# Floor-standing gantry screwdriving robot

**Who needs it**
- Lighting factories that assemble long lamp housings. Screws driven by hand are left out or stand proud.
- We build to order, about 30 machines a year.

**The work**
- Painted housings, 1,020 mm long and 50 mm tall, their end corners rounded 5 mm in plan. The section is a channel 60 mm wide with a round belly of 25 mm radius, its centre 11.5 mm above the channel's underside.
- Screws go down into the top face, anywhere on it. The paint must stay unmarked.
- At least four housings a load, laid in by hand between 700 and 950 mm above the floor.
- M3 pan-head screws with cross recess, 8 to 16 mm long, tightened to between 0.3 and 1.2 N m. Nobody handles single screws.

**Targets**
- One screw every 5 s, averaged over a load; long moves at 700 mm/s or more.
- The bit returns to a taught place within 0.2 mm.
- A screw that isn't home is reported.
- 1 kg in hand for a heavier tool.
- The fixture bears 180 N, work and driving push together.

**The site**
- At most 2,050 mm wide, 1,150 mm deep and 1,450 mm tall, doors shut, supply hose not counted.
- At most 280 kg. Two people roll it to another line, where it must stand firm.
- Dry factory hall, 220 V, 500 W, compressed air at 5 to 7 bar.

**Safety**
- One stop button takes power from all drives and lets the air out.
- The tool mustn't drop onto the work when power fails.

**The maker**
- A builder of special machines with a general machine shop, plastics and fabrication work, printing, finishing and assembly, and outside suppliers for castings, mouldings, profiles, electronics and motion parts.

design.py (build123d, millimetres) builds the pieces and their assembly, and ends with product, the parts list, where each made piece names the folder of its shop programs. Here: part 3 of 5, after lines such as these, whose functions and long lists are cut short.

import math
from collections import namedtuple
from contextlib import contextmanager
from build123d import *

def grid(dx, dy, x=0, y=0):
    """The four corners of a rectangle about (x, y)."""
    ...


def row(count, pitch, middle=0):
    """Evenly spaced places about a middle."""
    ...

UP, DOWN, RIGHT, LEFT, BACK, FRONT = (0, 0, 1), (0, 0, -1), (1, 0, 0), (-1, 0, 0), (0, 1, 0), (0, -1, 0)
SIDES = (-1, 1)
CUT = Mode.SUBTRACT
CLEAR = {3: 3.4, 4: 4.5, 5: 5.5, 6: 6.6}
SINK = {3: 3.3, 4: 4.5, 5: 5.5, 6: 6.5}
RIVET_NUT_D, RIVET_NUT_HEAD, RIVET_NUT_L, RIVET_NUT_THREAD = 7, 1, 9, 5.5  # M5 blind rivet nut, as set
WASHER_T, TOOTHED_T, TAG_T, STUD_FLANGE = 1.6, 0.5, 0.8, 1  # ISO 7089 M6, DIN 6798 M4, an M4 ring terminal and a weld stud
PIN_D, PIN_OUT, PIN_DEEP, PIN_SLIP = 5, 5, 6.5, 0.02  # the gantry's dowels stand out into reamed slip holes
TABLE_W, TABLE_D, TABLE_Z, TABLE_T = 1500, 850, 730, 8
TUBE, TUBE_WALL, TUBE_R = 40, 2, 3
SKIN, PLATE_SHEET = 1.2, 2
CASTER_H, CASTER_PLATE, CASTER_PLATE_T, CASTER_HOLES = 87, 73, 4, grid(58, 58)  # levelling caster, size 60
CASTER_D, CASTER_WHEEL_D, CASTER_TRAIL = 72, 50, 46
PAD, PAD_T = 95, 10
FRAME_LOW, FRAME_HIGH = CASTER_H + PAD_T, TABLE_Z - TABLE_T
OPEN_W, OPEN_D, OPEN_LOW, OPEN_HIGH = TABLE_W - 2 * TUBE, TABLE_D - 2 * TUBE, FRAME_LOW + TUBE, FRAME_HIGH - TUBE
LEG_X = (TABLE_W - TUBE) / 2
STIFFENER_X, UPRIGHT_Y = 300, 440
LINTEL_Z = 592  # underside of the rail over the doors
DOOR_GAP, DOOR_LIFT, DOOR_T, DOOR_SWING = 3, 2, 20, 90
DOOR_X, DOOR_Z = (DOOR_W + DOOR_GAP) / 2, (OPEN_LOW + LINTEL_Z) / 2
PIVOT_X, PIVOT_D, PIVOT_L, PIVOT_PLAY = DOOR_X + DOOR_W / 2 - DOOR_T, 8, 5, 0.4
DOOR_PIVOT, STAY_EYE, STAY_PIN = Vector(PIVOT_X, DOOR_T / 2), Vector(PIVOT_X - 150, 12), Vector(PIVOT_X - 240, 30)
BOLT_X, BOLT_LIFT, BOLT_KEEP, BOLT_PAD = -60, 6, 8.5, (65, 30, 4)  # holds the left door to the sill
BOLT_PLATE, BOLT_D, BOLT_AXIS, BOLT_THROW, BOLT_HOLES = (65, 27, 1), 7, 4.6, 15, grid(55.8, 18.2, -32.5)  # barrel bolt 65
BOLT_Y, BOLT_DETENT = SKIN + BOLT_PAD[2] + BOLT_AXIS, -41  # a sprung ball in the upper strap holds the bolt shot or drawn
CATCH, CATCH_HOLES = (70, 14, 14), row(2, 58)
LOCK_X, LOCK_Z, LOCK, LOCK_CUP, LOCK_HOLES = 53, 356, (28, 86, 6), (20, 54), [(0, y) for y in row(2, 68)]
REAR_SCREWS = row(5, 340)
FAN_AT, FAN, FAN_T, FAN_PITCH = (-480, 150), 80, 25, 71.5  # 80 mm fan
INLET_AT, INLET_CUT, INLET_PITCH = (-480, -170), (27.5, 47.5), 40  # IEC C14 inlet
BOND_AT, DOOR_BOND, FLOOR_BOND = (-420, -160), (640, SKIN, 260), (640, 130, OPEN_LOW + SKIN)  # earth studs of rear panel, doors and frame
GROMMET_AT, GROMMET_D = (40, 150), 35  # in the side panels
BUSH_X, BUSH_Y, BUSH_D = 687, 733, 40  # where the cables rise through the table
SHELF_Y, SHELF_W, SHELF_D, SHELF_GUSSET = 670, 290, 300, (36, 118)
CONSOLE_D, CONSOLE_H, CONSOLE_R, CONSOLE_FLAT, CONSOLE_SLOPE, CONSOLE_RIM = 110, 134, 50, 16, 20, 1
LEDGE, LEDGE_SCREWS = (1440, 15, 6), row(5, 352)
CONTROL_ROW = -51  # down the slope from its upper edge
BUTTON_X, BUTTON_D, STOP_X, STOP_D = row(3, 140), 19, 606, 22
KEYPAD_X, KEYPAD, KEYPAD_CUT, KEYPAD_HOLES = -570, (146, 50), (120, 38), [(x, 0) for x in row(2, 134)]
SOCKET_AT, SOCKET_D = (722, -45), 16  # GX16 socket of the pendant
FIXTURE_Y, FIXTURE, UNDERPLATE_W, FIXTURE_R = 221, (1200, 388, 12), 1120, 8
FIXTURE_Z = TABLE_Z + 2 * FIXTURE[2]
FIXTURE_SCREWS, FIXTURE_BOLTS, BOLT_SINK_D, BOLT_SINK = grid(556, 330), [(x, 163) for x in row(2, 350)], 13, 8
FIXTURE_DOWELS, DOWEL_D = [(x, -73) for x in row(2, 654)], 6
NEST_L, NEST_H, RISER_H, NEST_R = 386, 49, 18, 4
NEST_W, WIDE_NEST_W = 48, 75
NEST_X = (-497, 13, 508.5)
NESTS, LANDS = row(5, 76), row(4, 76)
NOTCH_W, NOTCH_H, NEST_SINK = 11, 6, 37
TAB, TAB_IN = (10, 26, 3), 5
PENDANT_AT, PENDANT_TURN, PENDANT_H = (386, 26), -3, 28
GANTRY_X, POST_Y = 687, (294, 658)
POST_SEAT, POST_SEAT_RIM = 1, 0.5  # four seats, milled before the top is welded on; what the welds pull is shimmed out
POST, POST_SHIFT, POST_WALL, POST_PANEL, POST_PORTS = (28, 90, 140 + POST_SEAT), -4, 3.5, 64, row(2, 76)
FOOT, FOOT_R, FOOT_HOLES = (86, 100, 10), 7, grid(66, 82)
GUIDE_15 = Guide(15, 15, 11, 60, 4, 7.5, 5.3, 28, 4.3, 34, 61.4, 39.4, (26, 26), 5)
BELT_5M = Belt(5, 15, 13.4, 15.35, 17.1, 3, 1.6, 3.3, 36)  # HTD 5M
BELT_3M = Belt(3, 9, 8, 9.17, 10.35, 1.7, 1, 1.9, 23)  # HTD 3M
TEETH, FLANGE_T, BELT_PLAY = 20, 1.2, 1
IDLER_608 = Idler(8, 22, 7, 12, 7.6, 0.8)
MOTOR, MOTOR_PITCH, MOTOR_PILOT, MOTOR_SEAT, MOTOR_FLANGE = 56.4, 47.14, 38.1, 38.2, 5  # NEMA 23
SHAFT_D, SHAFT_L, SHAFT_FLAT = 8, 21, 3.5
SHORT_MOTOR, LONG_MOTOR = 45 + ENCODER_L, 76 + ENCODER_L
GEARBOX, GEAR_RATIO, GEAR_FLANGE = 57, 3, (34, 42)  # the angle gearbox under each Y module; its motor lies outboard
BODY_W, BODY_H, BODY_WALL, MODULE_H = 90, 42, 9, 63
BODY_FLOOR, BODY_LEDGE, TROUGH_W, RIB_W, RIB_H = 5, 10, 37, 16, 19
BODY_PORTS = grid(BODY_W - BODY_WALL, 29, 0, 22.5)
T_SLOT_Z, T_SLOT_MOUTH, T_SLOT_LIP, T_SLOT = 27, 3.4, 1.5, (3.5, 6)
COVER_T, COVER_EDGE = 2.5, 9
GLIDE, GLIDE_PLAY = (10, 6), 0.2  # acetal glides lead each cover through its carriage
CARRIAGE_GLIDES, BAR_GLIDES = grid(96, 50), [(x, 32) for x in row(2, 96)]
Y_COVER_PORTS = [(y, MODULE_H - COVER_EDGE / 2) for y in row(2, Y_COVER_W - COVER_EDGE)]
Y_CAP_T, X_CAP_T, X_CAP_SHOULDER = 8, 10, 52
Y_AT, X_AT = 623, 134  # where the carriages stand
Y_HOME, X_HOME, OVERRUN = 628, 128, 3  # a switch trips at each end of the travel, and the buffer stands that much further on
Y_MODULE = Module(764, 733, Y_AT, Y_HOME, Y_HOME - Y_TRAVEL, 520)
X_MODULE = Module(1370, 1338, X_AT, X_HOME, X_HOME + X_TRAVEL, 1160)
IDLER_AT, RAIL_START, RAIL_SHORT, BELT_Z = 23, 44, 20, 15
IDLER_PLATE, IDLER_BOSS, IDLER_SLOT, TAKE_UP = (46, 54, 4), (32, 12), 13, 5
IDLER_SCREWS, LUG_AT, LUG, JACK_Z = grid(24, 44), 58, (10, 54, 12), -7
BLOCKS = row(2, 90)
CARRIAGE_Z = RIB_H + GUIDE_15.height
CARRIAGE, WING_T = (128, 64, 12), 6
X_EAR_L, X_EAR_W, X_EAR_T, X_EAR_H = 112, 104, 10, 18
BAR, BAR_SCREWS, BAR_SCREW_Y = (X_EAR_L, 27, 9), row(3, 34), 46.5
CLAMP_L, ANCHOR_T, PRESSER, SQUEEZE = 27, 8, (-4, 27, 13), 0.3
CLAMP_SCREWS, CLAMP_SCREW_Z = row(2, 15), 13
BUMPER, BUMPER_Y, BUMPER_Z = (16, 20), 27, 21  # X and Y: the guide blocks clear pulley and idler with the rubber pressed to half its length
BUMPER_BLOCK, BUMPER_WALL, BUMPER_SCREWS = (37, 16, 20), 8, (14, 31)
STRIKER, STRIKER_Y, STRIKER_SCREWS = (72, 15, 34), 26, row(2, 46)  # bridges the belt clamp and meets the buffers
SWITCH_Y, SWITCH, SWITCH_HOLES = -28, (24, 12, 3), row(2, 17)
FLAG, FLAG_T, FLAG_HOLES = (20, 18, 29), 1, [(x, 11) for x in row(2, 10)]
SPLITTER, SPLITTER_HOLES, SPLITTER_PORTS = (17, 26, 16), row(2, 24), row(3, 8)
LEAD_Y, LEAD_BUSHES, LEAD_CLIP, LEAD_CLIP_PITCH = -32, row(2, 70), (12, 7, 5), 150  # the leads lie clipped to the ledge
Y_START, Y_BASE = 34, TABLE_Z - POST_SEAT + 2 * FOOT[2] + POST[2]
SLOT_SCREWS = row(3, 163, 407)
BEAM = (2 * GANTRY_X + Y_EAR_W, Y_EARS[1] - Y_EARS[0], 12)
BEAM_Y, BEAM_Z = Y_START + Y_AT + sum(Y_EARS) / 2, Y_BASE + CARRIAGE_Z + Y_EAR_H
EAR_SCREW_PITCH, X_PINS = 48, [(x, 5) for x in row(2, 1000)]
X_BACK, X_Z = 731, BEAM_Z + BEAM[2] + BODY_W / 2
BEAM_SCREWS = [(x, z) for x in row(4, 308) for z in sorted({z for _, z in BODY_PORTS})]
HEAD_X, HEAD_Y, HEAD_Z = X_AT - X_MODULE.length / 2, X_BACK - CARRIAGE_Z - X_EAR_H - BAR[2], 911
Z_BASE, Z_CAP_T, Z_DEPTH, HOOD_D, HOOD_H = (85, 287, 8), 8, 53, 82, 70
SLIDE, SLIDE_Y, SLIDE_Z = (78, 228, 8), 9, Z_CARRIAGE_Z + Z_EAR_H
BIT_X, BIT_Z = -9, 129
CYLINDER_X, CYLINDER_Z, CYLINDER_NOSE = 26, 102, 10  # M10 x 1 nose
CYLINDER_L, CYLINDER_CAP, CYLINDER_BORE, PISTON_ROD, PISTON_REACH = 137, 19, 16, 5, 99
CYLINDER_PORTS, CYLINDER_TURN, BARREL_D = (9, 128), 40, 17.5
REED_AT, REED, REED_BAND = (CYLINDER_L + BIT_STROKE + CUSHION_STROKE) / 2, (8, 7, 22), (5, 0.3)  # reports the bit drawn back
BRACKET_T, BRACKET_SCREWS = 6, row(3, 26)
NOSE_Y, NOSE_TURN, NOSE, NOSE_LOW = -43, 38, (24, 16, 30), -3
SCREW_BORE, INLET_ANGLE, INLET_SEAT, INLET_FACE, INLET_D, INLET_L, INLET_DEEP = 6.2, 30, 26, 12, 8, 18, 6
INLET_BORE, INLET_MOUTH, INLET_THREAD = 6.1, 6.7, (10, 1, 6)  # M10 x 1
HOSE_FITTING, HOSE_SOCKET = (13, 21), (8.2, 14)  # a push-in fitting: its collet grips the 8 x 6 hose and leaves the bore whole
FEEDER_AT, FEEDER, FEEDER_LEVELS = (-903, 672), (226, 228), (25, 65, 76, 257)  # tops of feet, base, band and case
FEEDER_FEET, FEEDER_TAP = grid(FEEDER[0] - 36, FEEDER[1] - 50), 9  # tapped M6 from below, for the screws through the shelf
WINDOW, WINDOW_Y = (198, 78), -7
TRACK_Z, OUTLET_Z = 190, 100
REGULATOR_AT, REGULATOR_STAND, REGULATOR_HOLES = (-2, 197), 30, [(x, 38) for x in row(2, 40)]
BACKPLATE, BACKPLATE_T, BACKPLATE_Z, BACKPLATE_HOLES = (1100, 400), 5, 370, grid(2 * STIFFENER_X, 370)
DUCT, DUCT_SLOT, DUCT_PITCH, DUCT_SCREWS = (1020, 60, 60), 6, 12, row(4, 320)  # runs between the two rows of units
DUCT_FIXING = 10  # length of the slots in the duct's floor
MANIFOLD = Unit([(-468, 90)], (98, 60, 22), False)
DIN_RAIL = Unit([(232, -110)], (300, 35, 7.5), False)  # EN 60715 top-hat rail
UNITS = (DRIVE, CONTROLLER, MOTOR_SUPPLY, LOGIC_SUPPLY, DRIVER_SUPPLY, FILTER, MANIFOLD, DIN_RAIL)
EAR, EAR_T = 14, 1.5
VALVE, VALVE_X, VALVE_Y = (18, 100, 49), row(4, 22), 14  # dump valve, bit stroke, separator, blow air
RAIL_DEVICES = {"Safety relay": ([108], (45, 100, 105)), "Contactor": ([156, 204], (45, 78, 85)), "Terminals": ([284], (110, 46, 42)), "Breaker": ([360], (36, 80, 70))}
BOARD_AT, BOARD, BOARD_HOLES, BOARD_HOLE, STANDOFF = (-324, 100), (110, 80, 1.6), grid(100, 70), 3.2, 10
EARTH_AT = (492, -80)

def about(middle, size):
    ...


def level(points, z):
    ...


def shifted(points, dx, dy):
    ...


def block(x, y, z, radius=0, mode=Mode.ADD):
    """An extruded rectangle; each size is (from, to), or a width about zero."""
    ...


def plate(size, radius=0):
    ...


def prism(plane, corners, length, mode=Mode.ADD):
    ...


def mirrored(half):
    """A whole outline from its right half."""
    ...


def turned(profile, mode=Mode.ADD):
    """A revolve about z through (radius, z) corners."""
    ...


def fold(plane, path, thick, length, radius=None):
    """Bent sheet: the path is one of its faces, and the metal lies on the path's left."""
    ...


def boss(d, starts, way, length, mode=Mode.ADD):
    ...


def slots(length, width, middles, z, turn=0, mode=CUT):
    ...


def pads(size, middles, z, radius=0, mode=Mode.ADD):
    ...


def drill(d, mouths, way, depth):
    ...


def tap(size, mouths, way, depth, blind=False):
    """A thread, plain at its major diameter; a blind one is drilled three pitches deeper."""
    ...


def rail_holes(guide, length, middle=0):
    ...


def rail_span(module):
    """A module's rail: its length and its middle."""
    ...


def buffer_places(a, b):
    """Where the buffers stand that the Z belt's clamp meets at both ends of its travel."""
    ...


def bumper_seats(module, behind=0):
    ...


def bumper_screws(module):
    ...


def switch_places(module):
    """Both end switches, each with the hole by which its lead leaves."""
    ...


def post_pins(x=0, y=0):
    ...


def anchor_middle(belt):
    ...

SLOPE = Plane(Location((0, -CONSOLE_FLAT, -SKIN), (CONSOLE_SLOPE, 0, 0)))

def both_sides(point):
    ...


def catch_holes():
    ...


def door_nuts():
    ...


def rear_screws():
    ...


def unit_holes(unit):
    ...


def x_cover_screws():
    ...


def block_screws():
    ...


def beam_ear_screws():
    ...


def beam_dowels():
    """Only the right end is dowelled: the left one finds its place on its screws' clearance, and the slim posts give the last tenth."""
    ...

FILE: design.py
def make_hose_fitting():
    """z is 0 where the inlet's end seats in it."""
    (d, length), (size, _, deep), (socket, held) = HOSE_FITTING, INLET_THREAD, HOSE_SOCKET
    top = length - deep
    with BuildPart() as fitting:
        turned([(0, -deep), (d / 2, -deep, 0.5), (d / 2, top - 3, 0.5), (5, top - 3), (5, top - 1.2), (6, top - 1.2), (6, top), (0, top)])
        pads((2, d), [(x, 0) for x in row(2, d + 1)], (-deep, 0), mode=CUT)  # spanner flats
        drill(size, [(0, 0, 0)], DOWN, deep)
        drill(SCREW_BORE, [(0, 0, 0)], UP, top)
        drill(socket, [(0, 0, top)], DOWN, held)
    return fitting.part


def make_reed_switch():
    with BuildPart() as switch:
        block(REED[0], (BARREL_D / 2, BARREL_D / 2 + REED[1]), REED[2], 1)
    return switch.part


def make_switch_band():
    wide, thick = REED_BAND
    with BuildSketch() as bundle:
        Circle(BARREL_D / 2)
        with Locations((0, (BARREL_D + REED[1]) / 2)):
            RectangleRounded(*REED[:2], 1)
        make_hull()
    with BuildPart() as band:
        with BuildSketch():
            offset(bundle.sketch, thick)
            add(bundle.sketch, mode=CUT)
        extrude(amount=wide / 2, both=True)
    return band.part


# ---------------------------------------------------------------- bought: cabinet fittings and controls

def make_caster_plate():
    with BuildPart() as top:
        block(CASTER_PLATE, CASTER_PLATE, (CASTER_H - CASTER_PLATE_T, CASTER_H), 7)
        drill(7, level(CASTER_HOLES, CASTER_H), DOWN, CASTER_PLATE_T)
    return top.part


def make_caster_body():
    r, top, axle = CASTER_D / 2, CASTER_H - CASTER_PLATE_T, CASTER_WHEEL_D / 2
    with BuildPart() as body:
        turned([(0, 10), (r, 10, 2), (r, 14), (r - 1.5, 15), (r - 1.5, 28), (r, 29), (r, 34), (r - 3, 72, 4), (28, 75), (28, top), (0, top)])
        prism(Plane.XZ, [(20, 12), (CASTER_TRAIL + 12, 12, 10), (CASTER_TRAIL + 10, 42, 15), (27, 62), (20, 62)], 40)  # the wheel's fork
        drill(CASTER_WHEEL_D + 3, [(CASTER_TRAIL, -13.5, axle)], BACK, 27)
        drill(42, [(-4, 0, 0)], UP, 62)
        prism(Plane.XZ, [(-20, 35, 4), (18, 35, 4), (16, 64, 4), (-18, 64, 4)], CASTER_D + 2, CUT)  # windows to the thumbwheel
        drill(8, [(CASTER_TRAIL, -21, axle)], BACK, 42)
    return body.part


def make_caster_wheel():
    with BuildPart() as wheel:
        boss(CASTER_WHEEL_D - 1, [(CASTER_TRAIL, -12.5, CASTER_WHEEL_D / 2)], BACK, 25)
        fillet(wheel.edges().filter_by(GeomType.CIRCLE), 3)
        boss(8, [(CASTER_TRAIL, -20, CASTER_WHEEL_D / 2)], BACK, 40)
    return wheel.part


def make_caster_foot():
    with BuildPart() as foot:
        for d, z, high in ((41, 0, 12), (12, 12, 52), (41, 34, 11)):
            boss(d, [(-4, 0, z)], UP, high)
    return foot.part


def make_caster_thumbwheel():
    with BuildPart() as wheel:
        with BuildSketch(Plane((-4, 0, 45))):
            Circle(20.5)
            Circle(6, mode=CUT)
            with PolarLocations(22, 8):
                Circle(5, mode=CUT)
        extrude(amount=10)
    return wheel.part


def make_lock():
    wide, high, thick = LOCK
    with BuildPart() as lock:
        slots(high, wide, [(0, 0)], (-thick, 0), 90, Mode.ADD)
        fillet(lock.edges().group_by(Axis.Z)[0], 2)
        block(*LOCK_CUP, (0, DOOR_T), 1)
        pads((20, 40), [(0, 8)], (-thick, 2 - thick), 6, CUT)  # the flush lever and its button
        pads((17, 37), [(0, 8)], (-thick, 2 - thick), 5)
        drill(16, [(0, -22, -thick)], UP, 1)
        boss(13, [(0, -22, -thick - 0.5)], UP, 2)
        tap(4, level(LOCK_HOLES, 0), DOWN, 4.5)
        drill(8.2, [(0, 18, DOOR_T)], DOWN, 15)
    return lock.part


def make_lock_cam():
    with BuildPart() as cam:
        boss(8, [(0, 18, DOOR_T + 5)], DOWN, 19.9)
        block((-9, LOCK_X + 12), about(18, 18), (DOOR_T + 1, DOOR_T + 4), 4)
    return cam.part


def make_bolt_plate():
    (length, wide, thick), bore = BOLT_PLATE, BOLT_D / 2 + 0.1
    with BuildPart() as guide:
        block((-length, 0), wide, (0, thick), 2)
        for start in (-47.6, -14.25):  # the knob travels between two straps
            with BuildSketch(Plane.YZ.offset(start)):
                for radius, mode in ((bore + thick, Mode.ADD), (bore, CUT)):
                    with Locations((0, BOLT_AXIS)):
                        Circle(radius, mode=mode)
                        Rectangle(2 * radius, BOLT_AXIS, align=(Align.CENTER, Align.MAX), mode=mode)
            extrude(amount=13.25)
        boss(5, [(BOLT_DETENT, 0, BOLT_AXIS + bore)], UP, 4)  # houses the detent's ball and spring
        with Locations(*level(BOLT_HOLES, thick)):
            CounterSinkHole(2, 2.9, counter_sink_angle=90)
    return guide.part

def make_door_bolt():
    knob = -16.8
    with BuildPart() as bolt:
        boss(BOLT_D, [(BOLT_THROW, 0, BOLT_AXIS)], LEFT, BOLT_PLATE[0] - 1)
        chamfer(bolt.faces().sort_by(Axis.X)[-1].edges(), 0.84)
        boss(4.5, [(knob, 0, BOLT_AXIS)], UP, 6)
        boss(7.2, [(knob, 0, BOLT_AXIS + 5.2)], UP, 4.05)
        fillet(bolt.edges().sort_by(Axis.Z)[-1], 1.35)
        drill(3, [(BOLT_DETENT + x, -BOLT_D / 2, BOLT_AXIS + BOLT_D / 2 + 0.7) for x in (0, BOLT_THROW)], BACK, BOLT_D)  # the detent's notches
    return bolt.part


def make_door_catch():
    with BuildPart() as catch:
        plate((*CATCH[:2], 2), 2)
        plate((46, *CATCH[1:]))
        slots(CLEAR[5] + 3, CLEAR[5], [(x, 0) for x in CATCH_HOLES], (0, 2), 90)
    return catch.part


def make_button_body():
    with BuildPart() as body:
        turned([(0, -30), (8, -30), (8, -16), (BUTTON_D / 2, -16), (BUTTON_D / 2, 0), (11, 0), (11, 1), (9.5, 2), (8, 2), (8, 0), (0, 0)])
    return body.part


def make_button_cap():
    with BuildPart() as cap:
        turned([(0, 0), (8, 0), (8, 2.3, 0.4), (0, 2.3)])
    return cap.part


def make_stop_body():
    with BuildPart() as body:
        turned([(0, -20), (STOP_D / 2, -20), (STOP_D / 2, 0), (14.75, 0), (14.75, 11, 1.5), (8, 11), (8, 16), (0, 16)])
    return body.part


def make_stop_head():
    with BuildPart() as head:
        turned([(0, 16), (14, 16), (20, 19), (20, 25, 2.5), (10, 27, 20), (0, 27)])
    return head.part


def make_stop_contacts():
    with BuildPart() as contacts:
        block(30, 38, (-47, -14), 2)
        drill(STOP_D, [(0, 0, -14)], DOWN, 6)
    return contacts.part


def make_keypad():
    with BuildPart() as keypad:
        plate((*KEYPAD, 3), 2)
        chamfer(keypad.edges().group_by(Axis.Z)[-1], 1)
        block(KEYPAD_CUT[0] - 1, KEYPAD_CUT[1] - 1, (-24, 0), 1)
        boss(3, level(KEYPAD_HOLES, 0), DOWN, 8)
    return keypad.part


def make_tiles(size, middles, z, radius=1.5):
    """Keys, faces and displays: flat tiles on a panel."""
    with BuildPart() as tiles:
        pads(size, middles, z, radius)
    return tiles.part


KEYPAD_KEYS = [(-58, 13), (-58, 0), *[(x, -14) for x in row(4, 15, -35.5)], *[(x, y) for x in row(4, 16, 34) for y in (0, 13)]]
PENDANT_KEYS = [(x, y) for x in row(5, 13) for y in row(5, 11, 46)][:-5] + [(26, y) for y in row(4, 11, 51.5)]
PENDANT_KEYS += [*grid(52, 12, 0, 90), (0, 84), (0, 96), (0, 110), (-13, 90), (13, 90)]


def make_pendant():
    with BuildPart() as pendant:
        prism(Plane.XY, mirrored([(46, 0, 7), (45, 96, 20), (66, 126, 14), (66, 226, 9)]), (0, PENDANT_H))
        fillet(pendant.edges().group_by(Axis.Z)[-1], 4)
        pads((112, 76), [(0, 176)], (PENDANT_H - 1.5, PENDANT_H), 3, CUT)
        prism(Plane.XY, mirrored([(36, 12, 4), (36, 102, 10), (52, 128, 2)]), (PENDANT_H - 1.5, PENDANT_H), CUT)
        drill(5, [(s * 47, y, 0) for s in SIDES for y in row(7, 10, 48)], UP, PENDANT_H)  # finger ribs
        block((5, 32), (0, 3), (15, 18), mode=CUT)  # card slot
        block((-28, 2), (-14, 0), (7, 21), 2)  # the D-sub plug and its boot
        prism(Plane.XY, [(-24, -14), (-18, -26), (-8, -26), (-2, -14)], (9, 19))
        boss(4, [(x, -14, 14) for x in row(2, 25, -13)], FRONT, 10)
    return pendant.part


def make_panel_socket():
    with BuildPart() as socket:
        turned([(0, -7.5), (8, -7.5), (8, -2.5), (9.5, -2.5), (9.5, 0), (SOCKET_D / 2, 0), (SOCKET_D / 2, 11.5), (5.5, 11.5), (5.5, 5.5), (0, 5.5)])
    return socket.part


def make_mains_inlet():
    with BuildPart() as inlet:
        prism(Plane.XY, mirrored([(15.5, -25.75, 2), (26, 0, 5), (15.5, 25.75, 2)]), (0, 3))
        block(INLET_CUT[0] - 0.5, INLET_CUT[1] - 0.5, (-24, 0), 2)
        block(24, about(-13.5, 16), (-13, 3), 2, CUT)
        block(19, about(14, 13), (3, 6), 1)
        drill(CLEAR[3], [(x, 0, 0) for x in row(2, INLET_PITCH)], UP, 3)
    return inlet.part


def make_fan():
    with BuildPart() as fan:
        plate((FAN, FAN, FAN_T), 4)
        drill(FAN - 4, [(0, 0, 0)], UP, FAN_T)
        boss(35, [(0, 0, 0)], UP, FAN_T - 2)
        for arms in ((FAN - 2, 4), (4, FAN - 2)):
            block(*arms, (0, 3))
        with PolarLocations(26, 7):
            with Locations(Location((0, 0, 13), (45, 0, 0))):
                Box(20, 20, 1)
        drill(4.3, level(grid(FAN_PITCH, FAN_PITCH), 0), UP, FAN_T)
    return fan.part


def make_unit(unit):
    """A cased unit with two mounting ears, vents and a terminal strip along its upper and its lower edge."""
    wide, high, deep = unit.size
    with BuildPart() as case:
        plate((wide, high, deep - 6), 2)
        plate((wide, high + 2 * EAR, EAR_T) if unit.upright else (wide + 2 * EAR, high, EAR_T), 2)
        pads((wide - 6, 14), [(0, y) for y in row(2, high - 14)], (0, deep))
        slots(high / 3, 3, [(x, 0) for x in row(int(wide / 12), 9)], (deep - 8, deep - 6), 90)
        drill(CLEAR[4], level(unit_holes(unit), 0), UP, EAR_T)
    return case.part


def make_valve_island():
    with BuildPart() as island:
        plate(MANIFOLD.size)
        plate((MANIFOLD.size[0] + 2 * EAR, MANIFOLD.size[1], EAR_T))
        pads(VALVE[:2], [(x, VALVE_Y) for x in VALVE_X], (MANIFOLD.size[2], VALVE[2]), 2)
        drill(CLEAR[4], level(unit_holes(MANIFOLD), 0), UP, EAR_T)
    return island.part


def make_wiring_duct():
    length, wide, high = DUCT
    out, inner = wide / 2, wide / 2 - EAR_T
    with BuildPart() as duct:
        prism(Plane.YZ, mirrored([(out, 0), (out, high), (8, high), (8, high - EAR_T), (inner, high - EAR_T), (inner, EAR_T)]), length)
        pads((DUCT_SLOT, wide), [(x, 0) for x in row(length // DUCT_PITCH, DUCT_PITCH)], (5, high), mode=CUT)
        slots(DUCT_FIXING, CLEAR[4], [(x, 0) for x in DUCT_SCREWS], (0, EAR_T))
    return duct.part


def make_din_rail():
    length, wide, high = DIN_RAIL.size
    with BuildPart() as rail:
        prism(Plane.YZ, mirrored([(13.5, 0), (13.5, high - 1), (wide / 2, high - 1), (wide / 2, high), (12.5, high), (12.5, EAR_T)]), length + 2 * EAR)
        drill(CLEAR[4], level(unit_holes(DIN_RAIL), 0), UP, EAR_T)
    return rail.part


def make_rail_device(size):
    wide, high, deep = size
    _, rail, stand = DIN_RAIL.size
    with BuildPart() as device:
        prism(Plane.YZ, mirrored([(rail / 2, stand), (rail / 2, stand - 1), (rail / 2 - 0.6, stand - 1), (rail / 2, stand - 3), (high / 2, stand - 3),
                                  (high / 2, deep - 18), (high / 4, deep - 18), (high / 4, deep)]), wide)
    return device.part


# ---------------------------------------------------------------- bought: screw feeder and air set

def make_feeder_base():
    feet, base, _, _ = FEEDER_LEVELS
    with BuildPart() as part:
        block(*FEEDER, (feet, base), 3)
    return part.part


def make_feeder_feet():
    with BuildPart() as feet:
        boss(30, level(FEEDER_FEET, 0), UP, FEEDER_LEVELS[0])
        tap(6, level(FEEDER_FEET, 0), UP, FEEDER_TAP)
    return feet.part


def make_feeder_case():
    (wide, deep), (_, _, band, top) = FEEDER, FEEDER_LEVELS
    with BuildPart() as case:
        block(wide, deep, (band, top), 3)
        fillet(case.edges().group_by(Axis.Z)[-1], 2)
        block(wide - 4, deep - 4, (band, top - 2), mode=CUT)
        pads((WINDOW[0] - 16, WINDOW[1] - 16), [(0, WINDOW_Y)], (top - 2, top), 4, CUT)
        pads((32, 14), [(44, 80)], (top, top + 3), 3)  # the lid's latch
        mouths = [(REGULATOR_AT[0] + x, -deep / 2, REGULATOR_AT[1] + z) for x, z in REGULATOR_HOLES]
        boss(9, mouths, BACK, 5)
        tap(4, mouths, BACK, 5)
        drill(14, [(0, deep / 2, OUTLET_Z)], FRONT, 2)  # the screw hose's way out
    return case.part


def make_feeder_handle():
    top = FEEDER_LEVELS[3]
    with BuildPart() as handle:
        with BuildLine(Plane.XY.offset(top + 6)) as bow:
            FilletPolyline((-64, 74), (-64, 44), (20, 44), (20, 74), radius=10)
        with BuildSketch(Plane(bow.line @ 0, z_dir=bow.line % 0)):
            Circle(4)
        sweep()
        pads((16, 16), [(-64, 72), (20, 72)], (top, top + 12), 3)
    return handle.part


def make_feeder_works():
    """Hopper, vibrating track with its hold-down strip, brush, and the separator that feeds the hose."""
    band = FEEDER_LEVELS[2]
    with BuildPart() as works:
        prism(Plane.XZ, mirrored([(30, 130), (90, 180), (90, 245)]), (-100, 25))
        prism(Plane.XZ, mirrored([(29, 132), (88, 181), (88, 245)]), (-98, 23), CUT)
        block(60, (-20, 60), (band, 130), 4)  # vibrator and lifter drive
        block(12, (-75, 90), (130, TRACK_Z))
        block(3.3, (-75, 90), (TRACK_Z - 20, TRACK_Z), mode=CUT)
        block(8, (-75, -24), (TRACK_Z + 2.8, TRACK_Z + 5))
        boss(6, [(0, -24, 225)], BACK, 123)
        block(4, (0, 60), (TRACK_Z + 3, 225))
        block(70, (-102, -75), (band, TRACK_Z), 2)
        boss(24, [(-48, -88, band)], UP, 90)
        mirror(about=Plane.XZ, mode=Mode.REPLACE)
    return works.part


def make_regulator():
    with BuildPart() as body:
        turned([(0, -28), (18, -28), (19, -14), (19, 18, 3), (14, 22), (14, 36), (0, 36)])
        boss(20, [(-22, 0, 0)], RIGHT, 44)
        boss(14, [(0, 0, 0)], FRONT, 24)
        boss(42, [(0, -24, 0)], FRONT, 20)  # the gauge's case
        drill(36, [(0, -44, 0)], BACK, 3)
    return body.part


def make_regulator_knob():
    with BuildPart() as knob:
        turned([(14, 25), (20, 25), (20, 31), (14.5, 31), (14.5, 38), (13.5, 62, 2), (0, 62), (0, 36), (14, 36)])
        with Locations((0, 0, 52)):
            with PolarLocations(14.6, 12):
                Cylinder(1.2, 22, mode=CUT)
    return knob.part


def make_regulator_bowl():
    with BuildPart() as bowl:
        turned([(0, -90), (4, -90), (4, -78), (14, -76, 8), (15, -28), (0, -28)])
    return bowl.part


def make_regulator_dial():
    with BuildPart() as dial:
        boss(36, [(0, -41, 0)], FRONT, 1)
        with BuildSketch(Plane.XZ.offset(42)):
            with PolarLocations(15, 11, -45, 297):
                Rectangle(3, 0.6)
        extrude(amount=-0.3, mode=CUT)
        prism(Plane.XZ, [(-11, -6), (6, 2), (5, 4)], (42, 42.6))
    return dial.part


def make_regulator_bracket():
    with BuildPart() as bracket:
        fold(Plane.YZ, [(-19, 23), (REGULATOR_STAND, 23), (REGULATOR_STAND, 48)], 2, 50)
        drill(28, [(0, 0, 23)], UP, 2)
        drill(CLEAR[4], [(x, REGULATOR_STAND, z) for x, z in REGULATOR_HOLES], FRONT, 2)
    return bracket.part


def make_slide_valve():
    with BuildPart() as valve:
        with BuildSketch():
            Polygon((-22, 0), (-22, 9), (-34, 9), (-35, 13), (-41, 13), (-44, 11), (-53, 11), (-56, 13), (-62, 13), (-66, 8), (-66, 0), align=None)
        revolve(axis=Axis.X)
    return valve.part


AIR_ELBOWS, ELBOW_DROP = ((-66, -82), (22, 44)), 22  # each from its port to its bend, along the air set


def make_air_elbows():
    with BuildPart() as elbows:
        for port, bend in AIR_ELBOWS:
            boss(12, [(port, 0, 0)], (bend - port, 0, 0), abs(bend - port))
            boss(14, [(bend, 0, 7)], DOWN, 7 + ELBOW_DROP)
            drill(8.2, [(bend, 0, -ELBOW_DROP)], UP, 14)
        fillet(elbows.edges().group_by(Axis.Z)[-1], 0.9)
    return elbows.part


# ---------------------------------------------------------------- laying out copies, bodies and the order of assembly

class Layout:
    """Collects each copy's place, body and joins, in the order in which the machine is built."""

    def __init__(self):
        self.places, self.bodies, self.joins, self.order = {}, {"frame": []}, [], []
        self.joints, self.couples, self.loops, self.stops, self.cables = [], [], [], [], []
        self.steps, self.body, self.frame = self.order, "frame", Location()

    def on(self, body, frame=None):
        self.body, self.frame = body, self.frame if frame is None else frame

    def point(self, *local):
        return [round(v, 3) for v in (self.frame * Pos(*local)).position]

    def way(self, local):
        return [round(v, 6) for v in (self.frame * Pos(*local)).position - self.frame.position]

    def copy(self, piece, *spots):
        known = self.places.setdefault(piece, [])
        names = [f"{piece}-{len(known) + k + 1}" for k in range(len(spots))]
        known += [self.frame * (spot if isinstance(spot, Location) else Pos(*spot)) for spot in spots]
        self.bodies.setdefault(self.body, []).extend(names)
        return names

    def step(self, names, way, travel):
        """One step of the order; a list of moves in place of the way is a path."""
        how = {"path": [self.way(move) for move in way]} if isinstance(way, list) else {"from": self.way(way), "travel": travel}
        self.steps.append({"put": names, **how})
        return names

    def put(self, piece, spots, way=UP, travel=150):
        return self.step(self.copy(piece, *spots), way, travel)

    def one(self, piece, spot=(0, 0, 0), way=UP, travel=150):
        return self.put(piece, [spot], way, travel)[0]

    def unit(self, pieces, spot, way=UP, travel=150):
        return self.step([self.copy(piece, spot)[0] for piece in pieces], way, travel)

    def screw(self, piece, seats, way=UP, travel=45):
        return self.put(piece, [facing(seat, way) for seat in seats], way, travel)

    def join(self, kind, name, *others):
        self.joins += [[name, other, kind] for other in others]

    def joint(self, name, kind, on, at, axis, limits=None, **words):
        self.joints.append({"name": name, "type": kind, "on": on, "moves": self.body, "at": self.point(*at), "axis": self.way(axis),
                            **({"range": list(limits)} if limits else {}), **words})

    @contextmanager
    def bench(self, name, way=UP, travel=300):
        """What is put within is built aside, and then goes in as one."""
        outer, frame, self.steps = self.steps, self.frame, []
        yield
        self.order.append({"group": name, "steps": self.steps})
        self.steps, self.frame = outer, frame
        self.step([f"@{name}"], way, travel)

    def cable(self, d, finish, *stretches):
        self.cables.append({"d": d, "finish": finish, "through": [point for stretch in stretches for point in stretch]})

    def of(self, piece, shape):
        return [place * shape for place in self.places[piece]]


def facing(point, way, x=None):
    return Plane(point, x_dir=x, z_dir=way).location


WORLD = Location()
Y_FRAMES = {side: facing((s * GANTRY_X, Y_START, Y_BASE), UP, BACK) for side, s in (("left", -1), ("right", 1))}
X_FRAME = facing((-X_MODULE.length / 2, X_BACK, X_Z), FRONT, RIGHT)
HEAD = facing((HEAD_X, HEAD_Y, HEAD_Z), FRONT, RIGHT)
NOSE_FRAME = HEAD * facing((BIT_X, NOSE_Y, BIT_Z), BACK, RIGHT) * Rot(Z=NOSE_TURN)
CYLINDER_FRAME = HEAD * facing((CYLINDER_X, SLIDE_Y + SLIDE[1] + BRACKET_T, CYLINDER_Z), BACK, RIGHT) * Rot(Z=CYLINDER_TURN)
THROTTLES = [facing((0, -CYLINDER_CAP / 2, z), FRONT, RIGHT) * Rot(Z=turn) for z, turn in zip(CYLINDER_PORTS, (0, -125))]
PANEL = facing((0, UPRIGHT_Y - TUBE / 2 - RIVET_NUT_HEAD - BACKPLATE_T, BACKPLATE_Z), FRONT, RIGHT)
REAR = facing((0, TABLE_D + RIVET_NUT_HEAD, (FRAME_LOW + FRAME_HIGH) / 2), BACK, LEFT)
BOLT_FRAME = facing((BOLT_X, SKIN + BOLT_PAD[2], OPEN_LOW + BOLT_LIFT), BACK, DOWN)
DESK = Pos(Z=TABLE_Z) * SLOPE.location * Pos(0, CONTROL_ROW, SKIN)
PENDANT = Location((*PENDANT_AT, FIXTURE_Z), (0, 0, PENDANT_TURN))
FEEDER_FRAME = Pos(*FEEDER_AT, TABLE_Z)
AIR_SET = FEEDER_FRAME * Pos(REGULATOR_AT[0], -FEEDER[1] / 2 - REGULATOR_STAND, REGULATOR_AT[1])


def lying(x, y, z):
    """The place of a level plate or an upright rod in the head's frame."""
    return facing((x, y, z), BACK, RIGHT)


def fit_earth(m, sheet, seat, way):
    """An earth stud, welded on before coating and masked."""
    m.join("weld", sheet, *m.screw("Weld stud", [seat], way))
    for name, high in (("Earth tag", 0), ("Toothed washer", TAG_T), ("Nut M4", TAG_T + TOOTHED_T)):
        m.screw(name, [Vector(seat) + Vector(way) * (STUD_FLANGE + high)], way)


def weld_cabinet(m):
    """MIG-welded tube frame with stitch-welded skins."""
    low, high, middle = FRAME_LOW + TUBE / 2, FRAME_HIGH - TUBE / 2, (OPEN_LOW + OPEN_HIGH) / 2
    front, rear = TUBE / 2, TABLE_D - TUBE / 2

    def across(xs, zs):
        return [Location((x, TABLE_D / 2, z), (0, 0, 90)) for x in xs for z in zs]

    def legs(y):
        return m.put("Leg", [Location((s * LEG_X, y, middle), (0, 90, 0)) for s in SIDES], UP, 700)

    sill = m.one("Door rail", (0, front, low))
    front_legs = legs(front)
    lintel = m.one("Door rail", Location((0, front, LINTEL_Z + TUBE / 2), (0, 180, 0)), FRONT)
    brow = m.one("Front rail", (0, front, high))
    sides = m.put("Cross rail", across((-LEG_X, LEG_X), (low, high)), BACK, 900)
    ribs = m.put("Cross rail", across((-STIFFENER_X, STIFFENER_X), (low, high)), BACK, 900)
    rear_legs = legs(rear)
    rears = m.put("Rear rail", [(0, rear, z) for z in (low, high)], BACK)
    for k in range(2):
        m.join("weld", front_legs[k], sill, lintel, brow, *sides[2 * k:2 * k + 2])
        m.join("weld", rear_legs[k], *rears, *sides[2 * k:2 * k + 2])
        m.join("weld", ribs[2 * k], sill, rears[0])
        m.join("weld", ribs[2 * k + 1], brow, rears[1])
    for pad, leg in zip(m.put("Caster pad", level(caster_places(), CASTER_H), DOWN), (front_legs[0], rear_legs[0], front_legs[1], rear_legs[1])):
        m.join("weld", pad, leg)
    floor = m.one("Floor panel", (0, TABLE_D / 2, OPEN_LOW), RIGHT, 1600)
    m.join("weld", floor, *sides[::2], *ribs[::2])
    uprights = m.put("Upright", [Location((s * STIFFENER_X, UPRIGHT_Y, middle + SKIN / 2), (0, -90, 0)) for s in SIDES], RIGHT, 1200)
    for k, s in enumerate(SIDES):
        m.join("weld", uprights[k], floor, ribs[2 * k + 1])
        panel = m.one("Side panel", facing((s * (TABLE_W / 2 - TUBE_R - SKIN / 2) - SKIN / 2, TABLE_D / 2, middle), RIGHT, BACK), (s, 0, 0))
        m.join("weld", panel, front_legs[k], rear_legs[k], *sides[2 * k:2 * k + 2])
    top = m.one("Table top", (0, 0, TABLE_Z))
    m.join("weld", top, brow, rears[1], *sides[1::2], *ribs[1::2])
    ledges = m.put("Console ledge", [(0, -LEDGE[1] / 2, z) for z in (TABLE_Z - SKIN - LEDGE[2] / 2, TABLE_Z - CONSOLE_H + LEDGE[2] / 2)], FRONT)
    m.join("weld", ledges[0], top)
    m.join("weld", ledges[1], lintel)
    m.join("weld", m.one("Feeder shelf", (-TABLE_W / 2, SHELF_Y, TABLE_Z), LEFT), sides[1], rear_legs[0])
    for s in SIDES:
        fit_earth(m, floor, (s * FLOOR_BOND[0], *FLOOR_BOND[1:]), UP)
    seats = [(sill, seat, UP) for seat in level(door_nuts() + both_sides(STAY_PIN), OPEN_LOW)] + [(lintel, seat, DOWN) for seat in level(door_nuts(), LINTEL_Z)]
    seats += [(rail, (x, TABLE_D, z), BACK) for rail, z in zip(rears, (low, high)) for x in REAR_SCREWS]
    seats += [(uprights[x > 0], (x, UPRIGHT_Y - TUBE / 2, BACKPLATE_Z + z), FRONT) for x, z in BACKPLATE_HOLES]
    for member, seat, way in seats:  # set after coating
        m.join("stake", *m.screw("Rivet nut", [seat], way), member)


def caster_places():
    return grid(TABLE_W - PAD, TABLE_D - PAD, 0, TABLE_D / 2)


def fit_casters(m):
    for (x, y), turn in zip(caster_places(), (10, 90, 135, 90)):
        swivel = [m.copy(f"Caster {part}", Location((x, y, 0), (0, 0, turn)))[0] for part in ("body", "wheel", "foot", "thumbwheel")]
        m.step(m.copy("Caster plate", (x, y, 0)) + swivel, DOWN, 100)
        for dx, dy in CASTER_HOLES:
            m.one("Hex bolt M6x12", facing((x + dx, y + dy, CASTER_H - CASTER_PLATE_T), DOWN), [(0, 0, -13), (dx, dy, 0), (0, 0, -45)])
    for panel, s in zip(m.places["Side panel"], SIDES):
        m.one("Grommet", panel * Pos(*GROMMET_AT), (s, 0, 0), 30)
    m.put("Table grommet", [(s * BUSH_X, BUSH_Y, FRAME_HIGH) for s in SIDES], UP, 30)


def fit_electrics(m):
    m.on("frame", PANEL)
    with m.bench("backplate", UP, 600):
        m.one("Backplate")
        names = ("Stepper drive", "Motion controller", "Motor supply", "Logic supply", "Driver supply", "Mains filter", "Valve island", "DIN rail")
        for name, unit in zip(names, UNITS):
            m.put(name, level(unit.places, 0))
            m.screw("Pan screw M4x6", level([hole for place in unit.places for hole in shifted(unit_holes(unit), *place)], EAR_T))
        m.one("Wiring duct")
        m.screw("Pan screw M4x6", [(x, 0, EAR_T) for x in DUCT_SCREWS], UP, 120)
        for name, (places, _) in RAIL_DEVICES.items():
            for x in places:
                m.join("snap", m.one(name, (x, DIN_RAIL.places[0][1], 0)), "DIN rail-1")
        m.one("Earth tag", (*EARTH_AT, 0))
        m.one("Toothed washer", (*EARTH_AT, TAG_T))
        m.screw("Pan screw M4x6", [(*EARTH_AT, TAG_T + TOOTHED_T)])
        holes = shifted(BOARD_HOLES, *BOARD_AT)
        m.screw("Standoff", level(holes, 0))
        m.one("Output board", (*BOARD_AT, STANDOFF))
        m.screw("Pan screw M3x6", level(holes, STANDOFF + BOARD[2]))
    m.screw("Cap screw M5x16", level(BACKPLATE_HOLES, 0), UP, 600)


def fit_lock(m):
    m.on("right door", facing((LOCK_X, 0, LOCK_Z), BACK, LEFT))
    m.one("Lock", way=DOWN)
    m.screw("Pan screw M4x5", level(LOCK_HOLES, SKIN))
    m.on("lock cam")
    m.one("Lock cam")
    m.joint("lock", "hinge", "right door", (0, 18, DOOR_T), DOWN, (0, 90), holds_by=["Lock-1", "Lock cam-1"])


def weld_bolt_pad(m):
    m.on("left door", BOLT_FRAME)
    m.join("weld", m.one("Bolt pad"), "Left door-1")


def fit_bolt(m):
    m.on("left door", BOLT_FRAME)
    guide, way_out = m.copy("Bolt plate", (0, 0, 0)), [(0, 0, 200), (0, BACKPLATE[0] / 2, 0), (0, 0, TABLE_D)]
    m.on("door bolt")
    m.step(guide + m.copy("Door bolt", (0, 0, 0)), [(-BOLT_THROW, 0, 0), *way_out], 0)
    m.joint("door bolt", "slide", "left door", (0, 0, BOLT_AXIS), LEFT, (0, BOLT_THROW), holds_by=["Bolt plate-1", "Door bolt-1"])
    m.on("left door")
    m.put("Pan screw M3x4", level(BOLT_HOLES, BOLT_PLATE[2] - 0.1), way_out)


def fit_doors(m):
    """The left door is bolted to the sill from inside, and the right one locks behind it."""
    m.on("frame", WORLD)
    ends = ((OPEN_LOW + RIVET_NUT_HEAD, UP), (LINTEL_Z - RIVET_NUT_HEAD, DOWN))
    sill, flange = ends[0][0], OPEN_LOW + DOOR_LIFT + SKIN
    for z, way in ends:
        m.one("Door catch", facing((0, DOOR_T + CATCH[1] / 2, z), way, RIGHT), FRONT)
        m.screw("Pan screw M5x12", level(catch_holes(), z + 2 * way[2]), way)
    m.put("Door washer", level(both_sides(DOOR_PIVOT), sill), FRONT)
    for side, s, fit_latch, first in (("right", 1, fit_lock, {"lock": 90}),
                                      ("left", -1, weld_bolt_pad, {"lock": 90, "right door": DOOR_SWING, "door bolt": BOLT_THROW})):
        door, stay = f"{side} door", f"{side} stay"
        eye, pin = (Vector(s * point.X, point.Y, flange) for point in (STAY_EYE, STAY_PIN))
        with m.bench(door, FRONT):
            m.on(door)
            leaf = m.one(door.capitalize(), facing((s * DOOR_X, 0, DOOR_Z), BACK, LEFT), FRONT)
            m.joint(door, "hinge", "frame", (s * PIVOT_X, DOOR_T / 2, DOOR_Z), (0, 0, s), (0, DOOR_SWING), after=first, holds_by=["Door catch-1", leaf])
            fit_earth(m, leaf, (s * DOOR_BOND[0], *DOOR_BOND[1:]), BACK)
            m.on(stay)
            bar = m.one("Door stay", facing(eye, UP, pin - eye), UP, 20)
            m.joint(stay, "hinge", door, tuple(eye), UP)
            m.on(door)
            m.join("stake", *m.screw("Stay rivet", [eye]), leaf)
            fit_latch(m)
        m.on("frame")
        stop = m.one("Pivot screw", (pin.X, pin.Y, sill), [(0, 0, 16), (0, TABLE_D, 0)])
        m.loops.append({"between": [stay, "frame"], "type": "slot", "at": rounded(pin), "axis": list(UP), "along": rounded((pin - eye).normalized())})
        m.stops.append({"joint": door, "at": DOOR_SWING, "between": [bar, stop]})
    for z, way in ends:
        m.screw("Pivot screw", level(both_sides(DOOR_PIVOT), z), way)
    fit_bolt(m)


def fit_rear_panel(m):
    m.on("frame", REAR)
    with m.bench("rear panel"):
        fit_earth(m, m.one("Rear panel"), (*BOND_AT, 0), DOWN)
        m.one("Fan", (*FAN_AT, -FAN_T), DOWN)
        m.screw("Pan screw M4x30", level(grid(FAN_PITCH, FAN_PITCH, *FAN_AT), SKIN))
        m.screw("Nut M4", level(grid(FAN_PITCH, FAN_PITCH, *FAN_AT), -FAN_T), DOWN)
        holes = [(x, INLET_AT[1]) for x in row(2, INLET_PITCH, INLET_AT[0])]
        m.one("Mains inlet", (*INLET_AT, SKIN))
        m.screw("Pan screw M3x8", level(holes, SKIN + 3))
        m.screw("Nut M3", level(holes, 0), DOWN)
    m.screw("Pan screw M5x12", level(rear_screws(), SKIN))


def fit_console(m):
    m.on("frame", WORLD)
    floor = TABLE_Z - CONSOLE_H
    with m.bench("console", FRONT):
        skirt = m.one("Console skirt", (0, 0, TABLE_Z))
        m.join("weld", skirt, m.one("Console top", (0, 0, TABLE_Z)), m.one("Console bottom", (0, 0, floor - SKIN), DOWN))  # TIG, dressed
        m.one("Pendant socket", facing((*SOCKET_AT, floor), DOWN), [(0, 0, 30), (0, 100, 0)])
        m.screw("Socket nut", [(*SOCKET_AT, floor - SKIN)], DOWN)
        m.on("frame", DESK)
        for x, cap in zip(BUTTON_X, ("Green button", "Red button", "Red button")):
            m.join("press", *m.unit(["Button body", cap], (x, 0, 0)))  # the cap is sprung and slides in its body
        m.screw("Button nut", [(x, 0, -SKIN) for x in BUTTON_X], DOWN, 35)
        m.unit(["Stop body", "Stop head"], (STOP_X, 0, 0))  # the head latches down and turns to release
        m.screw("Stop nut", [(STOP_X, 0, -SKIN)], DOWN, 30)
        m.one("Stop contacts", (STOP_X, 0, 0), DOWN, 20)
        m.unit(["Keypad", "Keypad face", "Keypad display", "Keypad keys", "Keypad run keys"], (KEYPAD_X, 0, 0))
        m.screw("Nut M3", level(shifted(KEYPAD_HOLES, KEYPAD_X, 0), -SKIN), DOWN, 30)
    for z, way in ((TABLE_Z, UP), (floor - SKIN, DOWN)):
        m.screw("Pan screw M4x6", [(x, -LEDGE[1] / 2, z) for x in LEDGE_SCREWS], way)


def fit_fixture(m):
    thick = FIXTURE[2]
    m.on("frame", Pos(0, FIXTURE_Y, TABLE_Z))
    m.join("press", "Table top-1", *m.screw("Dowel 6x28", level(FIXTURE_DOWELS, -TABLE_T)))
    m.one("Underplate")
    m.on("frame", Pos(0, FIXTURE_Y, FIXTURE_Z))
    with m.bench("fixture"):
        m.one("Fixture plate", (0, 0, -thick))
        for x, base, nest, turn in zip(NEST_X, ("Riser", "Riser", "Wide riser"), ("Left nest", "Middle nest", "Right nest"), (0, 0, 180)):
            m.one(base, (x, 0, 0))
            m.one(nest, Location((x, 0, RISER_H), (0, 0, turn)))
        m.screw("Cap screw M5x40", [(NEST_X[0], y, SINK[5] - thick) for y in LANDS[::3]], DOWN, 60)
        m.screw("Cap screw M5x40", [(x, y, RISER_H + NEST_H - NEST_SINK) for x in NEST_X[1:] for y in LANDS], UP, 90)
        tabs = [(x, y) for x in (NEST_X[0] - NEST_W / 2 + TAB_IN, NEST_X[2] + WIDE_NEST_W / 2 - TAB_IN) for y in NESTS]
        m.put("Nest tab", level(tabs, RISER_H + NEST_H))
        m.screw("Pan screw M3x10", level(tabs, RISER_H + NEST_H + TAB[2]))
    m.screw("Pan screw M5x30", level(FIXTURE_SCREWS, 0))
    m.screw("Washer M6", level(FIXTURE_BOLTS, -BOLT_SINK))
    m.screw("Cap screw M6x25", level(FIXTURE_BOLTS, WASHER_T - BOLT_SINK))


def fit_posts(m):
    high = POST[2] + 2 * FOOT[2]
    for side, s in (("left", -1), ("right", 1)):
        for end, y in zip(("front", "rear"), POST_Y):
            m.on("frame", Pos(s * GANTRY_X, y, TABLE_Z - POST_SEAT))
            with m.bench(f"{side} {end} post"):
                m.one("Post", (0, POST_SHIFT, FOOT[2]))
                for spot, face, way in (((0, 0, 0), 0, DOWN), (Location((0, 0, high), (0, 180, 0)), high, UP)):
                    foot = m.one("Post plate", spot, way)
                    m.join("press", foot, *m.screw("Dowel 5x20", level(post_pins(), face - way[2] * (FOOT[2] + PIN_OUT)), way))
                    m.screw("Cap screw M6x16", [(0, port + POST_SHIFT, face - way[2] * SINK[6]) for port in POST_PORTS], way)
            m.screw("Cap screw M6x10", level(FOOT_HOLES, FOOT[2] - SINK[6]))


def fit_guide(m, guide, names, length, spot, runners):
    """A rail with its blocks, each given as (body, place along the rail), and the rail's screws."""
    fixed, frame = m.body, m.frame
    m.on(fixed, frame * spot)
    parts = m.copy(names[0], (0, 0, 0))
    for body, x in runners:
        m.on(body)
        parts += m.copy(names[1], (x, 0, 0))
    m.on(fixed)
    m.step(parts[:1], UP, 100)
    m.screw("Cap screw M4x20" if guide is GUIDE_15 else "Cap screw M3x10", [(x, 0, guide.rail_h - guide.sink) for x in rail_holes(guide, length)])
    for name in parts[1:]:
        m.step([name], RIGHT, length + 150)
    m.on(fixed, frame)


def fit_idler(m, axis, stud, idler, names, spot):
    """A toothed idler on two bearings: it is laid into the slack belt's loop, slid onto its stud and held by a snap ring."""
    wheel_name, inner_name, outer_name, ring_name = names
    fixed, frame = m.body, m.frame
    m.on(f"{axis} idler", frame * Pos(*spot))
    m.joint(f"{axis} idler", "hinge", fixed, (0, 0, 0), UP)
    with m.bench(f"{axis} idler", UP, 80):
        wheel = m.one(wheel_name)
        for z in (-idler.wide, 0):
            m.on(fixed)
            inner = m.copy(inner_name, (0, 0, z))
            m.on(f"{axis} idler")
            outer = m.copy(outer_name, (0, 0, z))
            m.step(inner + outer, UP, 40)
            m.join("press", wheel, *outer)  # a light fit with retaining compound
        if idler is IDLER_608:
            m.join("snap", m.one("Bore circlip 22", (0, 0, idler.wide), UP, 20), wheel)
    m.on(fixed)
    m.join("snap", m.one(ring_name, (0, 0, idler.wide), UP, 60), stud)
    m.on(fixed, frame)
    return wheel


def fit_gear_motor(m, axis, spot, mesh):
    """A motor on an angle gearbox. Through 3:1 it sees its half of the 23 kg gantry as 16 times its rotor's inertia."""
    fixed, frame, rotor = m.body, m.frame, f"{axis} motor"
    seat = spot * facing((GEAR_FLANGE[1], 0, -GEARBOX / 2), LEFT, DOWN)
    case = m.copy("Y gearbox", spot)
    m.on(f"{axis} pulley")
    output = m.copy("Y gearbox output", mesh)
    m.on(rotor, frame * seat)
    pinion = m.copy("Y gearbox input", (0, 0, 0))
    m.step(case + output + pinion, DOWN, 100)
    shaft = m.copy("Y motor shaft", (0, 0, 0))
    m.joint(rotor, "hinge", fixed, (0, 0, 0), UP)
    m.on(fixed)
    m.step(m.copy("Y motor", (0, 0, 0)) + shaft, DOWN, 60)
    m.screw("Cap screw M4x12", level(grid(MOTOR_PITCH, MOTOR_PITCH), -MOTOR_FLANGE), DOWN, 100)
    m.on(f"{axis} pulley", frame)
    return [{"follows": rotor, "drive": m.body, "ratio": GEAR_RATIO, "between": pinion + output, "unit": True}]

def fit_belt_drive(m, axis, size, belt, drive, at, belt_z, turn, idler, sign):
    """Motor, pulley, belt, idler and clamp, along x of the present frame; sign is the way in which the axis counts along it."""
    fixed, frame, lead, gearing = m.body, m.frame, TEETH * belt.pitch, []
    small = belt is BELT_3M
    side = -1 if small else 1  # the run that is clamped
    spot, mesh = (Location((drive, 0, 0), (0, 0, angle)) for angle in (turn, side * ((drive - at) % belt.pitch) * 360 / lead + 90))
    with m.bench(f"{axis} motor", DOWN, 120):
        if size == "Y":
            gearing = fit_gear_motor(m, axis, spot, mesh)
        else:
            case = m.copy(f"{size} motor", spot) + (m.copy("Z brake", spot * Pos(Z=-SHORT_MOTOR)) if small else [])
            m.on(f"{axis} motor")
            m.step(case + m.copy(f"{size} motor shaft", mesh), UP, 100)
        driven, pulley = m.body, m.one("Z pulley" if small else "Pulley", mesh * Pos(Z=belt_z))
        seat = mesh * facing((0, SHAFT_FLAT + (4 if small else 8), belt_z), BACK)
        m.one("Set screw M3x4" if small else "Set screw M4x8", seat, tuple(Plane(seat).z_dir), 30)
        m.joint(driven, "hinge", fixed, (drive, 0, belt_z), UP)
    m.on(fixed)
    holes = grid(MOTOR_PITCH, MOTOR_PITCH, drive)
    m.screw("Cap screw M4x20" if small else "Cap screw M4x12", level(holes, -MOTOR_FLANGE), DOWN, 100)
    if small:
        m.screw("Lock nut M4", level(holes, Z_BASE[2]))
    loop, = m.copy(f"{size} belt", facing((at, 0, belt_z), (0, 0, side), RIGHT))
    m.steps.append({"put": [loop], "in_place": "wound"})
    wheel = fit_idler(m, axis, *idler)
    m.on(CARRIED[size], frame * Location((at, 0, belt_z), (0, 0, 90 - 90 * side)))
    anchor, presser = fit_clamp(m, belt, "Z belt anchor" if small else "Belt anchor")
    m.on(fixed, frame)
    m.couples += [{"follows": driven, "drive": size, "ratio": -sign * side * 360 / lead, "between": [pulley, anchor], "belt": loop},
                  {"follows": f"{axis} idler", "drive": driven, "between": [wheel, pulley], "belt": loop}, *gearing]
    return presser


CARRIED = {"Y": "beam", "X": "head", "Z": "slide"}


def fit_clamp(m, belt, name):
    """The clamp is closed on its belt in the open, before the carriage covers it."""
    face = belt.back - SQUEEZE
    anchor = m.one(name)
    presser = m.one("Pressure plate", facing((0, face, 0), BACK, LEFT), [(0, 3, 0), (0, 0, 100)])
    m.screw("Cap screw M4x16", [(x, face + PRESSER[2] - SINK[4], CLAMP_SCREW_Z) for x in CLAMP_SCREWS], BACK)
    return anchor, presser


def fit_flag(m, y, top):
    m.one("Home flag", (0, y, top), DOWN)
    m.screw("Pan screw M3x6", level(shifted(FLAG_HOLES, 0, y), top - FLAG_T), DOWN)


def fit_switch(m, base, x, y, z, lead_hole):
    m.one("Home switch", (x, y, z))
    m.screw("Pan screw M3x8", [(x + hole, y, z + SWITCH[2]) for hole in SWITCH_HOLES])
    m.join("press", m.one("Lead bush", (*lead_hole, 0), DOWN, 20), base)


def fit_splitter(m, x, y, ports):
    """A splitter on the back of a module, with the plugs of its switches."""
    splitter = m.one("Sensor splitter", facing((x, y, 0), DOWN, RIGHT), DOWN)
    m.screw("Pan screw M3x8", [(x + hole, y, -2) for hole in SPLITTER_HOLES], DOWN)
    m.join("press", splitter, *m.screw("Sensor plug", [(x, y + port, -SPLITTER[2]) for port in ports], DOWN))  # held by their ring nuts


def fit_end_buffers(m, module):
    buffers = []
    for x, s in zip(bumper_seats(module), SIDES):
        m.one("Buffer block", Location((x, BUMPER_Y, BODY_LEDGE), (0, 0, 90 - 90 * s)))
        buffers.append(m.one("End buffer", facing((x, BUMPER_Y, BUMPER_Z), (-s, 0, 0)), [(-12 * s, 0, 0), (0, 0, 100)]))
    m.screw("Cap screw M5x16", level(bumper_screws(module), BODY_LEDGE + BUMPER_WALL))
    return buffers


def fit_buffers(m, home, far, y, z):
    buffers = m.put("Buffer", [(x, y, z) for x in buffer_places(home, far)])
    m.screw("Buffer screw", [(x, y, z) for x in buffer_places(home, far)])
    return buffers


def to_buffers(module):
    """An axis's range from buffer to buffer, counted from where its carriage stands."""
    return -abs(module.home - module.at) - OVERRUN, abs(module.far - module.at) + OVERRUN


def fit_module(m, axis, size, module, sign, motor_turn):
    """What the X module and both Y modules have in common, up to the cover. Screws of modules and head take thread locker."""
    fixed, frame, moving = m.body, m.frame, CARRIED[size]
    length, middle = rail_span(module)
    base = m.one(f"{size} body")
    fit_guide(m, GUIDE_15, (f"{size} rail", "Guide block 15"), length, Pos(middle, 0, RIB_H), [(moving, module.at + x - middle) for x in BLOCKS])
    with m.bench(f"{axis} tensioner", DOWN, 60):
        slider, stud = m.one("Idler plate", (IDLER_AT, 0, 0)), m.one("Idler stud", (IDLER_AT, 0, 0))
        m.join("press", stud, slider)
    m.screw("Cap screw M4x12", level(shifted(IDLER_SCREWS, IDLER_AT, 0), -IDLER_PLATE[2]), DOWN)
    m.one("Jack lug", (LUG_AT, 0, 0), DOWN)
    m.screw("Cap screw M4x20", [(LUG_AT, y, -LUG[2]) for _, y in IDLER_SCREWS[:2]], DOWN)
    m.screw("Nut M4", [(LUG_AT + LUG[0] / 2, 0, JACK_Z)], RIGHT)
    m.screw("Cap screw M4x25", [(IDLER_AT + IDLER_PLATE[0] / 2 + 25, 0, JACK_Z)], RIGHT)
    idler = stud, IDLER_608, ("Idler", "Bearing 608 inner", "Bearing 608 outer", "Shaft circlip 8"), (IDLER_AT, 0, BELT_Z)
    fit_belt_drive(m, axis, size, BELT_5M, module.drive, module.at, BELT_Z, motor_turn, idler, sign)
    buffers = fit_end_buffers(m, module)[::sign]
    for x, hole in switch_places(module):
        fit_switch(m, base, x, SWITCH_Y, BODY_LEDGE, (hole, LEAD_Y))
        count = round(abs(hole - x) / LEAD_CLIP_PITCH) - 1
        if count > 0:
            m.join("glue", base, *m.put("Lead clip", [(clip, LEAD_Y, BODY_LEDGE) for clip in row(count, LEAD_CLIP_PITCH, (hole + x) / 2)]))
    fit_splitter(m, module.splitter, 0, SPLITTER_PORTS[:2])
    with m.bench(f"{axis} carriage", UP, 100):
        m.on(moving, frame * Pos(module.at, 0, 0))
        carriage = m.one(f"{size} carriage", (0, 0, CARRIAGE_Z))
        m.join("press", carriage, *m.put("Cover glide", level(CARRIAGE_GLIDES, MODULE_H - COVER_T - GLIDE_PLAY)))
        striker = m.one("Striker", (0, STRIKER_Y, CARRIAGE_Z), DOWN)
        m.screw("Cap screw M5x16", [(x, STRIKER_Y, CARRIAGE_Z + CARRIAGE[2] - SINK[5]) for x in STRIKER_SCREWS])
        fit_flag(m, SWITCH_Y, CARRIAGE_Z)
    m.screw("Cap screw M4x12", level(shifted(block_screws(), module.at, 0), CARRIAGE_Z + CARRIAGE[2] - SINK[4]))
    m.screw("Cap screw M4x16", [(module.at + x, anchor_middle(BELT_5M), CARRIAGE_Z + CARRIAGE[2] - SINK[4]) for x in CLAMP_SCREWS])
    m.stops += [{"joint": size, "at": at, "between": [striker, buffer]} for at, buffer in zip(to_buffers(module), buffers)]
    m.on(fixed)


def fit_y_modules(m):
    for side, frame in Y_FRAMES.items():
        m.on("frame", frame)
        with m.bench(f"{side} Y module"):
            fit_module(m, f"{side} Y", "Y", Y_MODULE, -1, 90 if side == "left" else -90)
            if side == "right":
                for s in SIDES:
                    for x in SLOT_SCREWS:
                        m.one("Square nut M3", facing((x, s * (BODY_W / 2 - T_SLOT_LIP), T_SLOT_Z), (0, -s, 0), RIGHT), RIGHT, Y_MODULE.length)
                m.screw("Pan screw M3x4", [(x, BODY_W / 2, T_SLOT_Z) for x in SLOT_SCREWS], BACK)
            ends = ((0, LEFT, -Y_CAP_T), (Y_MODULE.length, RIGHT, Y_MODULE.length + Y_CAP_T))
            for x, way, seat in ends:
                m.one("Y end cap", facing((x, 0, 0), way, (0, way[0], 0)), way)
                m.screw("Pan screw M5x20", [(seat, y, z) for y, z in BODY_PORTS], way)
            m.one("Y cover")
            for _, way, seat in ends:
                m.screw("Pan screw M4x16", [(seat, y, z) for y, z in Y_COVER_PORTS], way)
        m.screw("Cap screw M6x12", [(post + y - Y_START, x, SINK[6] - FOOT[2]) for post in POST_Y for x, y in FOOT_HOLES], DOWN)
    m.on("beam")
    m.joint("Y", "slide", "frame", (Y_AT, 0, CARRIAGE_Z), LEFT, to_buffers(Y_MODULE))


def fit_beam(m):
    m.on("beam", Pos(0, BEAM_Y, BEAM_Z))
    m.join("press", "Y carriage-2", *m.screw("Dowel 5x20", level(beam_dowels(), -10)))
    m.join("press", m.one("Beam plate"), *m.screw("Dowel 5x20", [(x, X_BACK - z - BEAM_Y, 0) for x, z in X_PINS]))
    m.screw("Cap screw M5x16", level(beam_ear_screws(), BEAM[2] - SINK[5]))
    m.on("beam", X_FRAME)
    with m.bench("X module", BACK):
        fit_module(m, "X", "X", X_MODULE, 1, 0)
        for x, way in ((0, LEFT), (X_MODULE.length, RIGHT)):
            m.one("X end cap", facing((x, 0, 0), way, (0, way[0], 0)), way)
            m.screw("Cap screw M5x20", [(x + way[0] * X_CAP_T, y, z) for y, z in BODY_PORTS], way)
        m.one("X cover")
        m.screw("Pan screw M5x12", level(x_cover_screws(), MODULE_H))
        m.on("head", X_FRAME * Pos(X_AT, 0, CARRIAGE_Z + X_EAR_H))
        middle = m.frame
        for name, turn in (("upper bar", 0), ("lower bar", 180)):
            m.on("head", middle * Rot(Z=turn))
            with m.bench(name):
                bar = m.one("Carriage bar")
                m.join("press", bar, *m.screw("Cover glide", level(BAR_GLIDES, MODULE_H + GLIDE_PLAY - CARRIAGE_Z - X_EAR_H), DOWN))
            m.screw("Cap screw M4x16", [(x, BAR_SCREW_Y, BAR[2] - SINK[4]) for x in BAR_SCREWS])
        m.on("head", middle)
        m.joint("X", "slide", "beam", (0, 0, -X_EAR_H), RIGHT, to_buffers(X_MODULE))
    m.on("beam", WORLD)
    m.screw("Cap screw M5x20", [(x, X_BACK - z, BEAM_Z) for x, z in BEAM_SCREWS], DOWN)
